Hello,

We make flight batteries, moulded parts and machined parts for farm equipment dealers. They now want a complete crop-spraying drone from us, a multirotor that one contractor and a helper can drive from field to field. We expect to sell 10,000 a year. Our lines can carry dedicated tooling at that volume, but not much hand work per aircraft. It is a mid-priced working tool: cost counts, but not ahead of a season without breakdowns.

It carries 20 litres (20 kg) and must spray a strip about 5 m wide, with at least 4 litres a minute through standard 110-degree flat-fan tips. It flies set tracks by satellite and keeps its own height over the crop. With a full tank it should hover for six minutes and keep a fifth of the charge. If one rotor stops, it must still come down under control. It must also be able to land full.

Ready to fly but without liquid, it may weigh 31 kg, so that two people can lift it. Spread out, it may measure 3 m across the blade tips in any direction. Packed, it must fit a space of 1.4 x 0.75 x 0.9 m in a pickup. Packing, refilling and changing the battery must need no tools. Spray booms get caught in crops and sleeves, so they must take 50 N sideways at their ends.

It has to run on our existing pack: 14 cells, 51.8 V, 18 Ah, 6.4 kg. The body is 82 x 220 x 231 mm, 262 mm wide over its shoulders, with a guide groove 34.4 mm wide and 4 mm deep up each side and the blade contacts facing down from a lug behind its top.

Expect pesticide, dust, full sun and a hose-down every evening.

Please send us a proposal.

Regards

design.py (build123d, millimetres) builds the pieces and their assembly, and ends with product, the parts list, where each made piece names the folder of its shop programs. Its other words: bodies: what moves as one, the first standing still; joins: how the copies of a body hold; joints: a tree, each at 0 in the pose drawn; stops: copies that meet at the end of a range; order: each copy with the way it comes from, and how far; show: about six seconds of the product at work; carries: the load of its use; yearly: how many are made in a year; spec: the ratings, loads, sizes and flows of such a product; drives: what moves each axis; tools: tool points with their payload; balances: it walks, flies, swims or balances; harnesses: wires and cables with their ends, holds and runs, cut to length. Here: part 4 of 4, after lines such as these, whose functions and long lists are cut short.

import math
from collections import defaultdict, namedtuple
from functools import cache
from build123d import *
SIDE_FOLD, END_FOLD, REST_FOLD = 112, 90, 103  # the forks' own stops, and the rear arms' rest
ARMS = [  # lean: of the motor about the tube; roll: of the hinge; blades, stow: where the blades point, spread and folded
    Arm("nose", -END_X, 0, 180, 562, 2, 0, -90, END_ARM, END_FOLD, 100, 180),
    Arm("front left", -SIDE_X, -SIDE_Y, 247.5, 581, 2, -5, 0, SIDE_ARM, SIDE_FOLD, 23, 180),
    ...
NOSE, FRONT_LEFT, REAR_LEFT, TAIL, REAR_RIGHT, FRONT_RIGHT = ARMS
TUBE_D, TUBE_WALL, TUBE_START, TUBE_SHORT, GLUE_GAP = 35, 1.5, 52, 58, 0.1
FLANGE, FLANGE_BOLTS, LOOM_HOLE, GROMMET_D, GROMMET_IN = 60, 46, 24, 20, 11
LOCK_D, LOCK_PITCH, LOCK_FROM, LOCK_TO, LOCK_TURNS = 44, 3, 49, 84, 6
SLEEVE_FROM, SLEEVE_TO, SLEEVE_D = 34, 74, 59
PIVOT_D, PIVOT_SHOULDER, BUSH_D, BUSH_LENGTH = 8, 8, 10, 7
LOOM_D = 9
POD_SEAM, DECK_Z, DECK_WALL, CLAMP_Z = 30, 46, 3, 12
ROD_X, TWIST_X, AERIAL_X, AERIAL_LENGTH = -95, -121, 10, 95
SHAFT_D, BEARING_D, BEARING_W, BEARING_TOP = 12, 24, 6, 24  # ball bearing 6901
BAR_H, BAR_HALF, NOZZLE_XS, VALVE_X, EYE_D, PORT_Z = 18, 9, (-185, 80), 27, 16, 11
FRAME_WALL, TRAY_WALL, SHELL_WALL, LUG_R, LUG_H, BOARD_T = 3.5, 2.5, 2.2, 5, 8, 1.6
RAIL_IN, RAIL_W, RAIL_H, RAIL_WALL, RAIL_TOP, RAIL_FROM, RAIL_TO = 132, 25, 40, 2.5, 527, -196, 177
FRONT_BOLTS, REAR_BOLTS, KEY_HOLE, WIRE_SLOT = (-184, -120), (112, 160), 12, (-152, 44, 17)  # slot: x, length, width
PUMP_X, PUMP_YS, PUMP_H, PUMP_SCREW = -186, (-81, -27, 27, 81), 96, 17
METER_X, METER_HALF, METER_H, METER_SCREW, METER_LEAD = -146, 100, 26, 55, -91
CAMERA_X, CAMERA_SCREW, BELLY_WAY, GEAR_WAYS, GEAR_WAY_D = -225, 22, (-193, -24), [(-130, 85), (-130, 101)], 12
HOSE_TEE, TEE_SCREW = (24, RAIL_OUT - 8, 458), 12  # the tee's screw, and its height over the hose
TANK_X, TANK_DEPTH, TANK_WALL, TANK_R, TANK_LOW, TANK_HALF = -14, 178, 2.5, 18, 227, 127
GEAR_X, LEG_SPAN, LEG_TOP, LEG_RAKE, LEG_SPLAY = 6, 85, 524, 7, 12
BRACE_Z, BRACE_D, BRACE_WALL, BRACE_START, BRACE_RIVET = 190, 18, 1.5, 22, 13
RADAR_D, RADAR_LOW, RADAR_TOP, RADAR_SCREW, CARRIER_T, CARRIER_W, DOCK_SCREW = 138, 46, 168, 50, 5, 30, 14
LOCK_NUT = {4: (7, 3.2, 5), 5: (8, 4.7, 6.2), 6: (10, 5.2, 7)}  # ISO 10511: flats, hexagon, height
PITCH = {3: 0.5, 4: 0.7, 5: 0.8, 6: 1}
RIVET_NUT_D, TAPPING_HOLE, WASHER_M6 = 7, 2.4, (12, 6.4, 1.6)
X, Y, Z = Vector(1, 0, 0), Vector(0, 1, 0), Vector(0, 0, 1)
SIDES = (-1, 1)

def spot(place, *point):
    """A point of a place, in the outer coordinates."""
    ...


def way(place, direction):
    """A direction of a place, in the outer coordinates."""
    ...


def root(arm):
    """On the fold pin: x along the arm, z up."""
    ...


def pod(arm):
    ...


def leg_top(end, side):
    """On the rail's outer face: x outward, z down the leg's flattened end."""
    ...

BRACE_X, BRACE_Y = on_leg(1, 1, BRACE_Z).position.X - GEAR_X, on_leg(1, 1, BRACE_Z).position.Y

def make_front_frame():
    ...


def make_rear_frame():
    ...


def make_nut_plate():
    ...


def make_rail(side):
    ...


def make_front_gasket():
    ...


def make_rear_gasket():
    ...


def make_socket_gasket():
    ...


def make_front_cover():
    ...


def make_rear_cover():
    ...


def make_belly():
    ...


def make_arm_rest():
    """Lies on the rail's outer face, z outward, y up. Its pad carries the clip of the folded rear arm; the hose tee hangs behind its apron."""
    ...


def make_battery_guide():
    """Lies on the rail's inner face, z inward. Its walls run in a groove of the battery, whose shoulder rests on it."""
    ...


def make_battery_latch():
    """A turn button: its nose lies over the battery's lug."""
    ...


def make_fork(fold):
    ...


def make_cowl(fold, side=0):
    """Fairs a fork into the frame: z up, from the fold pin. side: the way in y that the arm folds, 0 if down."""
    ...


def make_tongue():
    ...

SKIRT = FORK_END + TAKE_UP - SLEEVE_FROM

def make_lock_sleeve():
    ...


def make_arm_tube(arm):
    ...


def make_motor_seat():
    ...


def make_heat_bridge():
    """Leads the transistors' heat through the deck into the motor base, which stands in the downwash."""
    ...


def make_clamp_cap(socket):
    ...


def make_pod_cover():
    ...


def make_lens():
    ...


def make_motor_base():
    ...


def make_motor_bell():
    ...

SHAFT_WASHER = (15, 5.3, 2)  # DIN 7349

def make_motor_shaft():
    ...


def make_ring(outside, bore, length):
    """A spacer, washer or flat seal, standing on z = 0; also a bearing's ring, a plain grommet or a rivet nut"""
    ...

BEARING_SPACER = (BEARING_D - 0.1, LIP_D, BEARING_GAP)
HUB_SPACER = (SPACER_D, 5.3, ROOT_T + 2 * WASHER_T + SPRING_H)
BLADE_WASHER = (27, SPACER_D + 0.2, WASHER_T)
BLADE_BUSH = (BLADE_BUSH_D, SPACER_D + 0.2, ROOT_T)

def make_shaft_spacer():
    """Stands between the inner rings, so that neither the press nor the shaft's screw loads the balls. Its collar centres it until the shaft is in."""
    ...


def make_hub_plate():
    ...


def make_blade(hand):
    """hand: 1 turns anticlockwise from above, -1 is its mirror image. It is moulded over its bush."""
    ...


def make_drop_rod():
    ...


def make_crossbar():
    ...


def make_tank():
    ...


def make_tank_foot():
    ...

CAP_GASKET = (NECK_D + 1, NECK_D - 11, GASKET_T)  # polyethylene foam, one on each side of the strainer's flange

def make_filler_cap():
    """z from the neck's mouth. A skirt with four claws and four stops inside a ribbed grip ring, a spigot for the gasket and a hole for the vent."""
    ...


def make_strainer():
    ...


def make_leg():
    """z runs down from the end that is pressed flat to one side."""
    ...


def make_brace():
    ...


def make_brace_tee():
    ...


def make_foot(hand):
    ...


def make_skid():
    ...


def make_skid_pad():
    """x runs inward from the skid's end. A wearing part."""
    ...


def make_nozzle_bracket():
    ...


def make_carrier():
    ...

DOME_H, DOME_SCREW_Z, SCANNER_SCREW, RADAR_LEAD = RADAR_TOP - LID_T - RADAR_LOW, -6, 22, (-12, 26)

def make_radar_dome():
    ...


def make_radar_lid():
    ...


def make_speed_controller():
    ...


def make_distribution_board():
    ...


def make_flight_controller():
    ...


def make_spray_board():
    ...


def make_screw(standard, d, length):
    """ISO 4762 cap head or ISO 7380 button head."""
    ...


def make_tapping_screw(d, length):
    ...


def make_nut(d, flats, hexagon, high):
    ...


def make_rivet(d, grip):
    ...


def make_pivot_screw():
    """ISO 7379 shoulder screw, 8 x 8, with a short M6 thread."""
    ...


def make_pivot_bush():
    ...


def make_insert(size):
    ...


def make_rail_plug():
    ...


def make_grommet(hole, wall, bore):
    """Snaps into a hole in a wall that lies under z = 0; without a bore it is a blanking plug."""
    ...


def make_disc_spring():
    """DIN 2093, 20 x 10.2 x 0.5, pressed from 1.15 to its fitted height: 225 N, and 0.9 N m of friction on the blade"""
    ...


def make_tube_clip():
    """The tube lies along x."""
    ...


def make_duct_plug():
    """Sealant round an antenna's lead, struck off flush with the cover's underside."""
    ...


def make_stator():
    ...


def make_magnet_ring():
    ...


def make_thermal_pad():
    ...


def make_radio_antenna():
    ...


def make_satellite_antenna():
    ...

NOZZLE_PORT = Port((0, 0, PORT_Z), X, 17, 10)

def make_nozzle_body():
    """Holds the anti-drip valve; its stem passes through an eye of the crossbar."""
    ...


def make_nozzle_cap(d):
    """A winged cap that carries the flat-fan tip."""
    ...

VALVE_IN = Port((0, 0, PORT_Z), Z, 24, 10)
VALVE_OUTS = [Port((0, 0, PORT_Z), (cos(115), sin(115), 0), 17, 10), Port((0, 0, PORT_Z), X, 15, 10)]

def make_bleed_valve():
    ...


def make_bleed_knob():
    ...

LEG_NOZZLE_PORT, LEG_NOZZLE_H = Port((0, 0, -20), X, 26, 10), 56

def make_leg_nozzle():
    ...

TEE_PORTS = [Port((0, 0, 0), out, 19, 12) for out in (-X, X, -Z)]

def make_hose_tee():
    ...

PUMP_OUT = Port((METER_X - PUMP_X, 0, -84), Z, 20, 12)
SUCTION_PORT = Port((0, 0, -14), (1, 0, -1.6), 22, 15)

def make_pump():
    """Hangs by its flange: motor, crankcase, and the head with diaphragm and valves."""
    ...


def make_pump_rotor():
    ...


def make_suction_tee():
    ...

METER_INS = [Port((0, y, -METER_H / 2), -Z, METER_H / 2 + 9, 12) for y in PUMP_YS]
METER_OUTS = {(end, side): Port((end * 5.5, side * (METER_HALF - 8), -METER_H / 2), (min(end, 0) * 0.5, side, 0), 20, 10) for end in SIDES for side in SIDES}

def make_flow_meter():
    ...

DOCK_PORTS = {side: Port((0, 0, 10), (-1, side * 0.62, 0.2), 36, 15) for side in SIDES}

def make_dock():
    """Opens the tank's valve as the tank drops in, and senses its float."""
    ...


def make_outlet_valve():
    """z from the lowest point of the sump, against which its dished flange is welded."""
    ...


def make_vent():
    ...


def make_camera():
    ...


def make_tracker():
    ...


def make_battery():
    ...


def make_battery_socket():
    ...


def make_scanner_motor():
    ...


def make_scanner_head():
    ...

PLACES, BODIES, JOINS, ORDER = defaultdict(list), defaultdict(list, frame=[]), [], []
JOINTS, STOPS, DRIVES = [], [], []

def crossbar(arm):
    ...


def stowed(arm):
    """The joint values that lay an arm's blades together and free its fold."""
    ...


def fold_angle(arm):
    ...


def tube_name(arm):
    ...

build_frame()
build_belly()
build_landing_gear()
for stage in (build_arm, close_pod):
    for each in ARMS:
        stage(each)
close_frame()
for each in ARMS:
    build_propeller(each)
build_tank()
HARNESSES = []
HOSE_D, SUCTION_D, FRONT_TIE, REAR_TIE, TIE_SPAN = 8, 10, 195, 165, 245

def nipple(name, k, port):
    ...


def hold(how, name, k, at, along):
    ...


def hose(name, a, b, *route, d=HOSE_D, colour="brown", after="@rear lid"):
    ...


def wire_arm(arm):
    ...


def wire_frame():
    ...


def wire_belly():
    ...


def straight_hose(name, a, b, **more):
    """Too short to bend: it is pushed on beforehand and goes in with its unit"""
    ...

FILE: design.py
def lay_hoses():
    for k, port in enumerate(METER_INS, 1):
        straight_hose(f"pump {k} hose", nipple("Pump", k, PUMP_OUT), nipple("Flow meter", 1, port), colour="black", after=f"Pump-{k}")
    for k, (name, side) in enumerate(zip(("left", "right"), SIDES), 1):
        hose(name + " suction hose", nipple("Suction tee", k, SUCTION_PORT), nipple("Tank dock", 1, DOCK_PORTS[side]),
             220, (-148, side * 57, 278), (-112, side * 52, 219), d=SUCTION_D, colour="black")
        tape = {"by": "tape", "on": f"Leg-{k}", "at": spot(leg_top(-1, side), -HOSE_D / 2, 0, 77), "along": X}
        hose(name + " side hose", nipple("Flow meter", 1, METER_OUTS[1, side]), nipple("Hose tee", k, TEE_PORTS[0]), 76, tape, 94, colour="black")
        y, upper, lower = (-100, 275, 189) if side < 0 else (35, 312, 221)
        tape = {"by": "tape", "on": "Brace-2", "at": (GEAR_X + BRACE_X - (BRACE_D + HOSE_D) / 2, y, BRACE_Z), "along": -Z}
        hose(name + " leg hose", nipple("Hose tee", k, TEE_PORTS[2]), nipple("Leg nozzle", k, LEG_NOZZLE_PORT),
             upper, (86, side * 142, 305), tape, lower, (128, y, 120), (141, side * 118, 64), colour="black")
    for k, arm in enumerate((FRONT_LEFT, REAR_LEFT, REAR_RIGHT, FRONT_RIGHT), 1):
        side, seat = 1 if arm.y > 0 else -1, pod(arm)
        turn, tie = (35 * side, FRONT_TIE) if arm.x < 0 else (0, REAR_TIE)  # folded, a front hose keeps clear of the rear hub, and a rear one sags under the clip
        under, n = Rot(turn - arm.roll, 0, 0) * Pos(tie, 0, -(TUBE_D + HOSE_D) / 2), 1 + (side > 0)
        first = hold("tie", tube_name(arm), n, under.position, X)
        if arm.x < 0:
            source = nipple("Flow meter", 1, METER_OUTS[-1, side])
            route = [355, spot(root(arm), 40, side * 6, -82), first, TIE_SPAN, hold("tie", tube_name(arm), n, spot(under, TIE_SPAN, 0, 0), X),
                     300, spot(seat, -100, side * 24, -40), spot(seat, -10, side * 24, -62),
                     hold("tie", "Radio antenna", n, (0, side * 8.4, 14 - AERIAL_LENGTH), (-0.3, 0, -1)), 135, spot(seat, -35, 0, -165)]
        else:
            source = nipple("Hose tee", n, TEE_PORTS[1])
            route = [392, (150, side * 160, 408), spot(root(arm), 80, side * 10, -62), first,
                     505, spot(root(arm), 235, -side * 4, -32), spot(root(arm), 320, -side * 14, -28), spot(seat, -200, -side * 32, 10), spot(seat, -125, -side * 34, -24),
                     hold("tie", "Drop rod", k, (6, -side * 13.8, 150), -Z), 125]
        hose(arm.name + " hose", source, nipple("Bleed valve", k, VALVE_IN), *route)
        hose(arm.name + " inner jumper", nipple("Bleed valve", k, VALVE_OUTS[0]), nipple("Nozzle body", 2 * k - 1, NOZZLE_PORT), 210, spot(crossbar(arm), -25, 40, PORT_Z))
        straight_hose(arm.name + " outer jumper", nipple("Bleed valve", k, VALVE_OUTS[1]), nipple("Nozzle body", 2 * k, NOZZLE_PORT), after=f"Bleed valve-{k}")


wire_frame()
wire_belly()
for each in ARMS:
    wire_arm(each)
lay_hoses()

if __name__ == "__main__":
    assembly = Compound(children=[
        *[place * make_front_frame() for place in PLACES["Front frame"]],  # Front frame
        *[place * make_rear_frame() for place in PLACES["Rear frame"]],  # Rear frame
        *[place * make_nut_plate() for place in PLACES["Nut plate"]],  # Nut plate
        *[place * make_rail(-1) for place in PLACES["Left rail"]],  # Left rail
        *[place * make_rail(1) for place in PLACES["Right rail"]],  # Right rail
        *[place * make_front_gasket() for place in PLACES["Front gasket"]],  # Front gasket
        *[place * make_rear_gasket() for place in PLACES["Rear gasket"]],  # Rear gasket
        *[place * make_socket_gasket() for place in PLACES["Socket gasket"]],  # Socket gasket
        *[place * make_front_cover() for place in PLACES["Front cover"]],  # Front cover
        *[place * make_rear_cover() for place in PLACES["Rear cover"]],  # Rear cover
        *[place * make_belly() for place in PLACES["Belly"]],  # Belly
        *[place * make_cowl(SIDE_FOLD, -1) for place in PLACES["Left cowl"]],  # Left cowl
        *[place * make_cowl(SIDE_FOLD, 1) for place in PLACES["Right cowl"]],  # Right cowl
        *[place * make_cowl(END_FOLD) for place in PLACES["End cowl"]],  # End cowl
        *[place * make_arm_rest() for place in PLACES["Arm rest"]],  # Arm rest
        *[place * make_battery_guide() for place in PLACES["Battery guide"]],  # Battery guide
        *[place * make_battery_latch() for place in PLACES["Battery latch"]],  # Battery latch
        *[place * make_fork(SIDE_FOLD) for place in PLACES["Side fork"]],  # Side fork
        *[place * make_fork(END_FOLD) for place in PLACES["End fork"]],  # End fork
        *[place * make_tongue() for place in PLACES["Tongue"]],  # Tongue
        *[place * make_lock_sleeve() for place in PLACES["Lock sleeve"]],  # Lock sleeve
        *[place * make_arm_tube(FRONT_LEFT) for place in PLACES["Front arm tube"]],  # Front arm tube
        *[place * make_arm_tube(REAR_LEFT) for place in PLACES["Rear arm tube"]],  # Rear arm tube
        *[place * make_arm_tube(NOSE) for place in PLACES["End arm tube"]],  # End arm tube
        *[place * make_motor_seat() for place in PLACES["Motor seat"]],  # Motor seat
        *[place * make_heat_bridge() for place in PLACES["Heat bridge"]],  # Heat bridge
        *[place * make_clamp_cap(False) for place in PLACES["Clamp cap"]],  # Clamp cap
        *[place * make_clamp_cap(True) for place in PLACES["Boom clamp cap"]],  # Boom clamp cap
        *[place * make_pod_cover() for place in PLACES["Pod cover"]],  # Pod cover
        *[place * make_lens() for place in PLACES["Red lens"]],  # Red lens
        *[place * make_lens() for place in PLACES["Clear lens"]],  # Clear lens
        *[place * make_motor_base() for place in PLACES["Motor base"]],  # Motor base
        *[place * make_motor_bell() for place in PLACES["Motor bell"]],  # Motor bell
        *[place * make_motor_shaft() for place in PLACES["Motor shaft"]],  # Motor shaft
        *[place * make_ring(*BEARING_SPACER) for place in PLACES["Bearing spacer"]],  # Bearing spacer
        *[place * make_shaft_spacer() for place in PLACES["Shaft spacer"]],  # Shaft spacer
        *[place * make_hub_plate() for place in PLACES["Hub plate"]],  # Hub plate
        *[place * make_ring(*HUB_SPACER) for place in PLACES["Hub spacer"]],  # Hub spacer
        *[place * make_ring(*BLADE_WASHER) for place in PLACES["Blade washer"]],  # Blade washer
        *[place * make_ring(*BLADE_BUSH) for place in PLACES["Blade bush"]],  # Blade bush
        *[place * make_blade(1) for place in PLACES["Blade CCW"]],  # Blade CCW
        *[place * make_blade(-1) for place in PLACES["Blade CW"]],  # Blade CW
        *[place * make_drop_rod() for place in PLACES["Drop rod"]],  # Drop rod
        *[place * make_crossbar() for place in PLACES["Crossbar"]],  # Crossbar
        *[place * make_tank() for place in PLACES["Tank"]],  # Tank
        *[place * make_tank_foot() for place in PLACES["Tank foot"]],  # Tank foot
        *[place * make_filler_cap() for place in PLACES["Filler cap"]],  # Filler cap
        *[place * make_ring(*CAP_GASKET) for place in PLACES["Cap gasket"]],  # Cap gasket
        *[place * make_strainer() for place in PLACES["Strainer"]],  # Strainer
        *[place * make_leg() for place in PLACES["Leg"]],  # Leg
        *[place * make_brace() for place in PLACES["Brace"]],  # Brace
        *[place * make_brace_tee() for place in PLACES["Brace tee"]],  # Brace tee
        *[place * make_foot(1) for place in PLACES["Foot A"]],  # Foot A
        *[place * make_foot(-1) for place in PLACES["Foot B"]],  # Foot B
        *[place * make_skid() for place in PLACES["Skid"]],  # Skid
        *[place * make_skid_pad() for place in PLACES["Skid pad"]],  # Skid pad
        *[place * make_nozzle_bracket() for place in PLACES["Nozzle bracket"]],  # Nozzle bracket
        *[place * make_carrier() for place in PLACES["Carrier"]],  # Carrier
        *[place * make_radar_dome() for place in PLACES["Radar dome"]],  # Radar dome
        *[place * make_radar_lid() for place in PLACES["Radar lid"]],  # Radar lid
        *[place * make_speed_controller() for place in PLACES["Speed controller"]],  # Speed controller
        *[place * make_distribution_board() for place in PLACES["Distribution board"]],  # Distribution board
        *[place * make_flight_controller() for place in PLACES["Flight controller"]],  # Flight controller
        *[place * make_spray_board() for place in PLACES["Spray board"]],  # Spray board
        *[place * make_stator() for place in PLACES["Motor stator"]],  # Motor stator
        *[place * make_magnet_ring() for place in PLACES["Magnet ring"]],  # Magnet ring
        *[place * make_ring(BEARING_D, 16.4, BEARING_W) for place in PLACES["Bearing outer ring"]],  # Bearing outer ring
        *[place * make_ring(15.8, SHAFT_D, BEARING_W) for place in PLACES["Bearing inner ring"]],  # Bearing inner ring
        *[place * make_ring(*SHAFT_WASHER) for place in PLACES["Shaft washer"]],  # Shaft washer
        *[place * make_thermal_pad() for place in PLACES["Thermal pad"]],  # Thermal pad
        *[place * make_pivot_screw() for place in PLACES["Pivot screw"]],  # Pivot screw
        *[place * make_pivot_bush() for place in PLACES["Pivot bush"]],  # Pivot bush
        *[place * make_ring(GROMMET_D + 0.5, LOOM_D, 7) for place in PLACES["Loom grommet"]],  # Loom grommet
        *[place * make_ring(TUBE_D - 2 * TUBE_WALL + 0.8, LOOM_D, 8) for place in PLACES["Tube grommet"]],  # Tube grommet
        *[place * make_grommet(GEAR_WAY_D, TRAY_WALL, 3.5) for place in PLACES["Belly grommet"]],  # Belly grommet
        *[place * make_grommet(KEY_HOLE, RAIL_WALL, 0) for place in PLACES["Blanking plug"]],  # Blanking plug
        *[place * make_duct_plug() for place in PLACES["Duct plug"]],  # Duct plug
        *[place * make_tube_clip() for place in PLACES["Tube clip"]],  # Tube clip
        *[place * make_rail_plug() for place in PLACES["Rail plug"]],  # Rail plug
        *[place * make_radio_antenna() for place in PLACES["Radio antenna"]],  # Radio antenna
        *[place * make_satellite_antenna() for place in PLACES["Satellite antenna"]],  # Satellite antenna
        *[place * make_camera() for place in PLACES["Camera"]],  # Camera
        *[place * make_tracker() for place in PLACES["Tracker"]],  # Tracker
        *[place * make_battery() for place in PLACES["Battery"]],  # Battery
        *[place * make_battery_socket() for place in PLACES["Battery socket"]],  # Battery socket
        *[place * make_scanner_motor() for place in PLACES["Scanner motor"]],  # Scanner motor
        *[place * make_scanner_head() for place in PLACES["Scanner head"]],  # Scanner head
        *[place * make_pump() for place in PLACES["Pump"]],  # Pump
        *[place * make_pump_rotor() for place in PLACES["Pump rotor"]],  # Pump rotor
        *[place * make_suction_tee() for place in PLACES["Suction tee"]],  # Suction tee
        *[place * make_flow_meter() for place in PLACES["Flow meter"]],  # Flow meter
        *[place * make_hose_tee() for place in PLACES["Hose tee"]],  # Hose tee
        *[place * make_dock() for place in PLACES["Tank dock"]],  # Tank dock
        *[place * make_outlet_valve() for place in PLACES["Outlet valve"]],  # Outlet valve
        *[place * make_vent() for place in PLACES["Vent valve"]],  # Vent valve
        *[place * make_nozzle_body() for place in PLACES["Nozzle body"]],  # Nozzle body
        *[place * make_nozzle_cap(35) for place in PLACES["Nozzle cap"]],  # Nozzle cap
        *[place * make_bleed_valve() for place in PLACES["Bleed valve"]],  # Bleed valve
        *[place * make_bleed_knob() for place in PLACES["Bleed knob"]],  # Bleed knob
        *[place * make_leg_nozzle() for place in PLACES["Leg nozzle"]],  # Leg nozzle
        *[place * make_nozzle_cap(28) for place in PLACES["Leg nozzle cap"]],  # Leg nozzle cap
        *[place * make_ring(RIVET_NUT_D, 5, 10) for place in PLACES["Rivet nut"]],  # Rivet nut
        *[place * make_insert(3) for place in PLACES["Insert M3"]],  # Insert M3
        *[place * make_insert(4) for place in PLACES["Insert M4"]],  # Insert M4
        *[place * make_insert(5) for place in PLACES["Insert M5"]],  # Insert M5
        *[place * make_insert(6) for place in PLACES["Insert M6"]],  # Insert M6
        *[place * make_ring(15, 8.4, 0.5) for place in PLACES["Wave washer"]],  # Wave washer
        *[place * make_disc_spring() for place in PLACES["Disc spring"]],  # Disc spring
        *[place * make_tapping_screw(2.9, 8) for place in PLACES["Tapping screw 2.9x8"]],  # Tapping screw 2.9x8
        *[place * make_tapping_screw(2.9, 13) for place in PLACES["Tapping screw 2.9x13"]],  # Tapping screw 2.9x13
        *[place * make_nut(8, 13, 4, 4) for place in PLACES["Thin nut M8"]],  # Thin nut M8
        *[place * make_nut(4, *LOCK_NUT[4]) for place in PLACES["Lock nut M4"]],  # Lock nut M4
        *[place * make_nut(5, *LOCK_NUT[5]) for place in PLACES["Lock nut M5"]],  # Lock nut M5
        *[place * make_nut(6, *LOCK_NUT[6]) for place in PLACES["Lock nut M6"]],  # Lock nut M6
        *[place * make_ring(*WASHER_M6) for place in PLACES["Washer M6"]],  # Washer M6
        *[place * make_screw(7380, 4, 10) for place in PLACES["Button screw M4x10"]],  # Button screw M4x10
        *[place * make_screw(7380, 4, 14) for place in PLACES["Button screw M4x14"]],  # Button screw M4x14
        *[place * make_screw(7380, 4, 16) for place in PLACES["Button screw M4x16"]],  # Button screw M4x16
        *[place * make_screw(7380, 4, 8) for place in PLACES["Button screw M4x8"]],  # Button screw M4x8
        *[place * make_screw(7380, 5, 10) for place in PLACES["Button screw M5x10"]],  # Button screw M5x10
        *[place * make_screw(7380, 5, 12) for place in PLACES["Button screw M5x12"]],  # Button screw M5x12
        *[place * make_screw(7380, 5, 28) for place in PLACES["Button screw M5x28"]],  # Button screw M5x28
        *[place * make_screw(7380, 6, 22) for place in PLACES["Button screw M6x22"]],  # Button screw M6x22
        *[place * make_screw(4762, 3, 8) for place in PLACES["Cap screw M3x8"]],  # Cap screw M3x8
        *[place * make_screw(4762, 4, 10) for place in PLACES["Cap screw M4x10"]],  # Cap screw M4x10
        *[place * make_screw(4762, 4, 16) for place in PLACES["Cap screw M4x16"]],  # Cap screw M4x16
        *[place * make_screw(4762, 5, 16) for place in PLACES["Cap screw M5x16"]],  # Cap screw M5x16
        *[place * make_rivet(3, 18) for place in PLACES["Rivet 3x18"]],  # Rivet 3x18
        *[place * make_rivet(4, 4.4) for place in PLACES["Rivet 4x4.4"]],  # Rivet 4x4.4
        *[place * make_rivet(4, 5.5) for place in PLACES["Rivet 4x5.5"]],  # Rivet 4x5.5
    ])


def made(folder, material, finish, **more):
    return {"folder": folder, "material": material, "finish": finish, **more}


def bought(name, material, finish, grams, *threads):
    return {"bought": name, "material": material, "finish": finish, "grams": grams, "threads": list(threads)}


def fastener(name):
    """A machine screw without a lock nut is bought with a locking patch on its thread"""
    return {"bought": name, "material": "stainless steel 304", "finish": "stainless steel"}


def thread(male, d, pitch, start, end):
    return {"male": male, "d": d, "pitch": pitch, "from": list(start), "to": list(end)}


def m4_holes(points, depth):
    return [thread(False, 4, PITCH[4], (x, y, 0), (x, y, depth)) for x, y in points]


NYLON, AL7075, AL6061 = "PA6-GF30", "aluminium 7075-T6", "aluminium 6061-T6"
DARK, ANODISED, SLATE, AMBER = "#2c3037 plastic", "#30353d anodised aluminium", "#454d59 plastic", "#a97a44 plastic"
MOTOR = "frameless outrunner motor 10015, 75 rpm/V, 52 V 2400 W"
PUMP = "diaphragm pump with brushless motor and driver, 52 V 40 W, 1.5 l/min at 4 bar, FKM valves"
SCANNER = "24 GHz radar scanner with gimbal motor, slip ring and encoder, 12 V 12 W"
NOZZLE, LEG_NOZZLE, BLEEDER = "anti-drip nozzle with 110-01 flat-fan tip", "anti-drip nozzle with 110-015 flat-fan tip", "bleed valve for 8 mm hose"
SPIN = {arm.name + " rotor": 1440 * (-1) ** k for k, arm in enumerate(ARMS)}
STOW = {name: value + SPIN.get(name, 0) for arm in ARMS for name, value in stowed(arm).items()}
TUCK_IN = [{"nose rotor": -20, "rear left rotor": -213}, {"rear right rotor": 179}]  # the rear blades end up across the nose

product = {
    "name": "Six-rotor crop-spraying drone",
    "yearly": 10000,
    "pieces": {
        "Front frame": made("front_frame", NYLON, DARK),
        "Rear frame": made("rear_frame", NYLON, DARK),

        "Nut plate": made("nut_plate", AL7075, ANODISED),
        "Left rail": made("left_rail", AL6061, ANODISED),
        "Right rail": made("right_rail", AL6061, ANODISED),
        "Front gasket": made("front_gasket", "foam", "black rubber"),
        "Rear gasket": made("rear_gasket", "foam", "black rubber"),
        "Socket gasket": made("socket_gasket", "foam", "black rubber"),
        "Front cover": made("front_cover", "ASA", SLATE),
        "Rear cover": made("rear_cover", "ASA", SLATE),
        "Belly": made("belly", NYLON, DARK),
        "Left cowl": made("left_cowl", "ASA", SLATE),
        "Right cowl": made("right_cowl", "ASA", SLATE),
        "End cowl": made("end_cowl", "ASA", SLATE),
        "Arm rest": made("arm_rest", NYLON, DARK),
        "Battery guide": made("battery_guide", NYLON, DARK),
        "Battery latch": made("battery_latch", NYLON, DARK),
        "Side fork": made("side_fork", AL7075, ANODISED),
        "End fork": made("end_fork", AL7075, ANODISED),
        "Tongue": made("tongue", AL7075, ANODISED, threads=[thread(True, LOCK_D, LOCK_PITCH, X * LOCK_TO, X * LOCK_FROM)]),
        "Lock sleeve": made("lock_sleeve", NYLON, SLATE, threads=[thread(False, LOCK_D, LOCK_PITCH, Z * SKIRT, Z * (SLEEVE_TO - SLEEVE_FROM))]),
        "Front arm tube": made("front_arm_tube", AL6061, ANODISED),
        "Rear arm tube": made("rear_arm_tube", AL6061, ANODISED),
        "End arm tube": made("end_arm_tube", AL6061, ANODISED),
        "Motor seat": made("motor_seat", NYLON, DARK),
        "Heat bridge": made("heat_bridge", AL6061, "aluminium"),
        "Clamp cap": made("clamp_cap", NYLON, DARK),
        "Boom clamp cap": made("boom_clamp_cap", NYLON, DARK),
        "Pod cover": made("pod_cover", NYLON, DARK),
        "Red lens": made("lens", "PC", "#ff2a1e plastic"),
        "Clear lens": made("lens", "PC", "#9aa096 plastic"),
        "Motor base": made("motor_base", AL6061, ANODISED),
        "Motor bell": made("motor_bell", AL6061, ANODISED),
        "Motor shaft": made("motor_shaft", "stainless steel 303", "stainless steel"),
        "Bearing spacer": made("bearing_spacer", AL6061, "aluminium"),
        "Shaft spacer": made("shaft_spacer", AL6061, "aluminium"),
        "Hub plate": made("hub_plate", AL6061, ANODISED),
        "Hub spacer": made("hub_spacer", "sintered stainless steel", "stainless steel"),
        "Blade washer": made("blade_washer", "acetal (POM)", "black plastic"),
        "Blade bush": made("blade_bush", "sintered bronze", "bronze"),
        "Blade CCW": made("blade_ccw", NYLON, "#24262a plastic"),
        "Blade CW": made("blade_cw", NYLON, "#24262a plastic"),
        "Drop rod": made("drop_rod", AL6061, ANODISED),
        "Crossbar": made("crossbar", NYLON, DARK),
        "Tank": made("tank", "HDPE", AMBER),
        "Tank foot": made("tank_foot", "HDPE", DARK),
        "Filler cap": made("filler_cap", "PP", SLATE),
        "Cap gasket": made("cap_gasket", "foam", "black rubber"),
        "Strainer": made("strainer", "PP", "black plastic"),
        "Leg": made("leg", AL6061, ANODISED),
        "Brace": made("brace", AL6061, ANODISED),
        "Brace tee": made("brace_tee", NYLON, DARK),
        "Foot A": made("foot_a", NYLON, DARK),
        "Foot B": made("foot_b", NYLON, DARK),
        "Skid": made("skid", AL7075, ANODISED),
        "Skid pad": made("skid_pad", "rubber EPDM", "black rubber"),
        "Nozzle bracket": made("nozzle_bracket", NYLON, DARK),
        "Carrier": made("carrier", AL6061, ANODISED),
        "Radar dome": made("radar_dome", "ASA", DARK),
        "Radar lid": made("radar_lid", NYLON, DARK),
        "Speed controller": made("speed_controller", "FR4", "green"),
        "Distribution board": made("distribution_board", "FR4", "green"),
        "Flight controller": made("flight_controller", "FR4", "green"),
        "Spray board": made("spray_board", "FR4", "green"),
        "Motor stator": bought(MOTOR, "copper", "copper", 330),
        "Magnet ring": bought(MOTOR, "steel", "#454d59 paint", 150),
        "Bearing outer ring": {"bought": "BEARING 6901"},
        "Bearing inner ring": {"bought": "BEARING 6901"},
        "Shaft washer": bought("washer DIN 7349 M5, A2", "stainless steel 304", "stainless steel", 2.4),
        "Thermal pad": bought("thermal gap pad 46 x 8 x 1.5, 5 W/mK", "silicone", "grey rubber", 1),
        "Pivot screw": bought("shoulder screw 8 x 8, M6, A2, with locking patch", "stainless steel 304", "stainless steel", 10, thread(True, 6, 1, Z * -PIVOT_SHOULDER, Z * -14)),
        "Pivot bush": bought("flanged polymer plain bearing 8 x 10 x 7", "PA6", "grey plastic", 0.4),
        "Loom grommet": bought("split cable grommet 20 x 9", "rubber EPDM", "black rubber", 2),
        "Tube grommet": bought("split cable grommet 32 x 9", "rubber EPDM", "black rubber", 6),
        "Belly grommet": bought("split cable grommet 12 x 3.5", "rubber EPDM", "black rubber", 0.7),
        "Blanking plug": bought("blind grommet 12", "rubber EPDM", "black rubber", 0.8),
        "Duct plug": bought("polyurethane potting compound, 1 ml", "rubber", "black rubber", 1.1),
        "Tube clip": bought("rubber snap clip for 35 mm tube, pulls off at 40 N", "rubber EPDM", "black rubber", 11),
        "Rail plug": bought("tube end plug 40 x 25", "LDPE", "black plastic", 4),
        "Radio antenna": bought("2.4 GHz dipole antenna, M8 stud, with lead", "ASA", DARK, 14, thread(True, 8, 1.25, Z * 0, Z * 9)),
        "Satellite antenna": bought("active helical RTK antenna 3.3 V 30 mA, with lead", "PC", "black plastic", 22),
        "Camera": bought("sealed FPV camera with two lamps, 12 V 6 W", "PC", "black plastic", 70, *m4_holes([(0, side * CAMERA_SCREW) for side in SIDES], -7)),
        "Tracker": bought("self-contained tracker beacon, self-adhesive", "ASA", "#c8401c plastic", 70),
        "Battery": bought("14-cell lithium flight battery 51.8 V 18 Ah with switch, fuse, protection and thermistor", "PC", "#62665f plastic", 6400),
        "Battery socket": bought("sealed blade battery socket 60 V 160 A with flange and leads", "PBT-GF30 V0", "black plastic", 70),
        "Scanner motor": bought(SCANNER, "aluminium", "aluminium", 160, *m4_holes([(0, side * SCANNER_SCREW) for side in SIDES], -7)),
        "Scanner head": bought(SCANNER, "FR4", "green plastic", 170),
        "Pump": bought(PUMP, "PP", DARK, 210, *m4_holes([(0, side * PUMP_SCREW) for side in SIDES], -8)),
        "Pump rotor": bought(PUMP, "stainless steel 304", "stainless steel", 60),
        "Suction tee": bought("push-in branch fitting 12 mm", "PP", "black plastic", 16),
        "Flow meter": bought("four-channel electromagnetic flow meter 12 V 2 W", "PP", DARK, 180, *m4_holes([(0, side * METER_SCREW) for side in SIDES], -8)),
        "Hose tee": bought("push-in tee 8 mm with mounting eye", "PP", "black plastic", 10, thread(False, 4, PITCH[4], (0, -8, TEE_SCREW), (0, 8, TEE_SCREW))),
        "Tank dock": bought("dry-break coupling socket with FKM seal and Hall level sensor 3.3 V", "PP", DARK, 45, *m4_holes([(side * DOCK_SCREW, 0) for side in SIDES], 6.5)),
        "Outlet valve": bought("weld-in dry-break tank outlet with strainer and float", "HDPE", DARK, 25),
        "Vent valve": bought("umbrella vent valve 6 mm", "rubber FKM", "black rubber", 1),
        "Nozzle body": bought(NOZZLE, "PP", DARK, 14, thread(True, EYE_D, 1.5, Z * (4 - BAR_H), Z * (-9 - BAR_H))),
        "Nozzle cap": bought(NOZZLE + ", cap", "PP", "#7a5048 plastic", 9, thread(False, EYE_D, 1.5, Z * 0, Z * -10)),
        "Bleed valve": bought(BLEEDER, "PP", DARK, 18, thread(True, EYE_D, 1.5, Z * (4 - BAR_H), Z * (-9 - BAR_H))),
        "Bleed knob": bought(BLEEDER + ", knob", "PP", DARK, 8, thread(False, EYE_D, 1.5, Z * 0, Z * -10)),
        "Leg nozzle": bought(LEG_NOZZLE, "PP", DARK, 28, thread(True, 8, 1.25, Z * 0, Z * 10), thread(True, EYE_D, 1.5, Z * -LEG_NOZZLE_H, Z * (-9 - LEG_NOZZLE_H))),
        "Leg nozzle cap": bought(LEG_NOZZLE + ", cap", "PP", "#1f7a5c plastic", 6, thread(False, EYE_D, 1.5, Z * 0, Z * -10)),
        "Rivet nut": bought("flush rivet nut M5, A2", "stainless steel 304", "stainless steel", 1.5, thread(False, 5, PITCH[5], Z * 0, Z * 10)),
        "Insert M3": {"bought": "INSERT M3x6"},
        "Insert M4": {"bought": "INSERT M4x6"},
        "Insert M5": {"bought": "INSERT M5x7"},
        "Insert M6": {"bought": "INSERT M6x8"},
        "Wave washer": bought("wave spring washer 15 x 8.4, 25 N when fitted", "stainless steel 301", "stainless steel", 0.3),
        "Disc spring": bought("disc spring DIN 2093 20 x 10.2 x 0.5, 225 N when fitted", "stainless steel 301", "stainless steel", 0.9),
        "Tapping screw 2.9x8": fastener("TAPPING 2.9x8"),
        "Tapping screw 2.9x13": fastener("TAPPING 2.9x13"),
        "Thin nut M8": fastener("ISO4035 M8"),
        "Lock nut M4": fastener("ISO10511 M4"),
        "Lock nut M5": fastener("ISO7040 M5"),
        "Lock nut M6": fastener("ISO7040 M6"),
        "Washer M6": fastener("ISO7089 M6"),
        "Button screw M4x10": fastener("ISO7380 M4x10"),
        "Button screw M4x14": fastener("ISO7380 M4x14"),
        "Button screw M4x16": fastener("ISO7380 M4x16"),
        "Button screw M4x8": fastener("ISO7380 M4x8"),
        "Button screw M5x10": fastener("ISO7380 M5x10"),
        "Button screw M5x12": fastener("ISO7380 M5x12"),
        "Button screw M5x28": fastener("ISO7380 M5x28"),
        "Button screw M6x22": fastener("ISO7380 M6x22"),
        "Cap screw M3x8": fastener("ISO4762 M3x8"),
        "Cap screw M4x10": fastener("ISO4762 M4x10"),
        "Cap screw M4x16": fastener("ISO4762 M4x16"),
        "Cap screw M5x16": fastener("ISO4762 M5x16"),
        "Rivet 3x18": fastener("RIVET 3x18"),
        "Rivet 4x4.4": fastener("RIVET 4x4.4"),
        "Rivet 4x5.5": fastener("RIVET 4x5.5"),
    },
    "bodies": BODIES,
    "joins": JOINS,
    "joints": JOINTS,
    "stops": STOPS,
    "drives": DRIVES,
    "tools": [{"on": "Tank-1", "at": [TANK_X, 0, 470], "payload_kg": 20}],
    "balances": True,
    "harnesses": HARNESSES,
    "order": ORDER,
    "show": [
        {"move": SPIN | {"radar": 720} | {f"pump {k}": 1080 for k in (1, 2, 3, 4)}, "seconds": 3, "steady": True, "light": True},
        {"move": STOW, "seconds": 1},
        {"move": {arm.name + " arm": fold_angle(arm) for arm in (NOSE, TAIL, REAR_LEFT, REAR_RIGHT)}, "seconds": 1},
        {"move": {arm.name + " arm": fold_angle(arm) for arm in (FRONT_LEFT, FRONT_RIGHT)}, "seconds": 1},
        *({"move": {name: STOW[name] + turn for name, turn in turns.items()}, "seconds": 0.4} for turns in TUCK_IN),
    ],
    "carries": [{"on": ["Tank-1"], "newtons": 200}],
    "spec": {
        "grams": 27500,  # 21.1 kg empty and a battery of 6.4 kg
        "volts": 51.8,
        "watts": 6200,
        "flows": [{"of": "water", "bar": 4, "in": spot(PLACES["Nozzle body"][0], NOZZLE_PORT.length - 1, 0, PORT_Z), "out": spot(PLACES["Nozzle cap"][0], 0, 0, -20), "bore": 0.8}],
        "loads": [{"on": f"Motor seat-{k}", "newtons": 132, "way": way(pod(arm), Z), "at": spot(pod(arm), 0, 0, DECK_Z)} for k, arm in enumerate(ARMS[:3], 1)],
    },
}
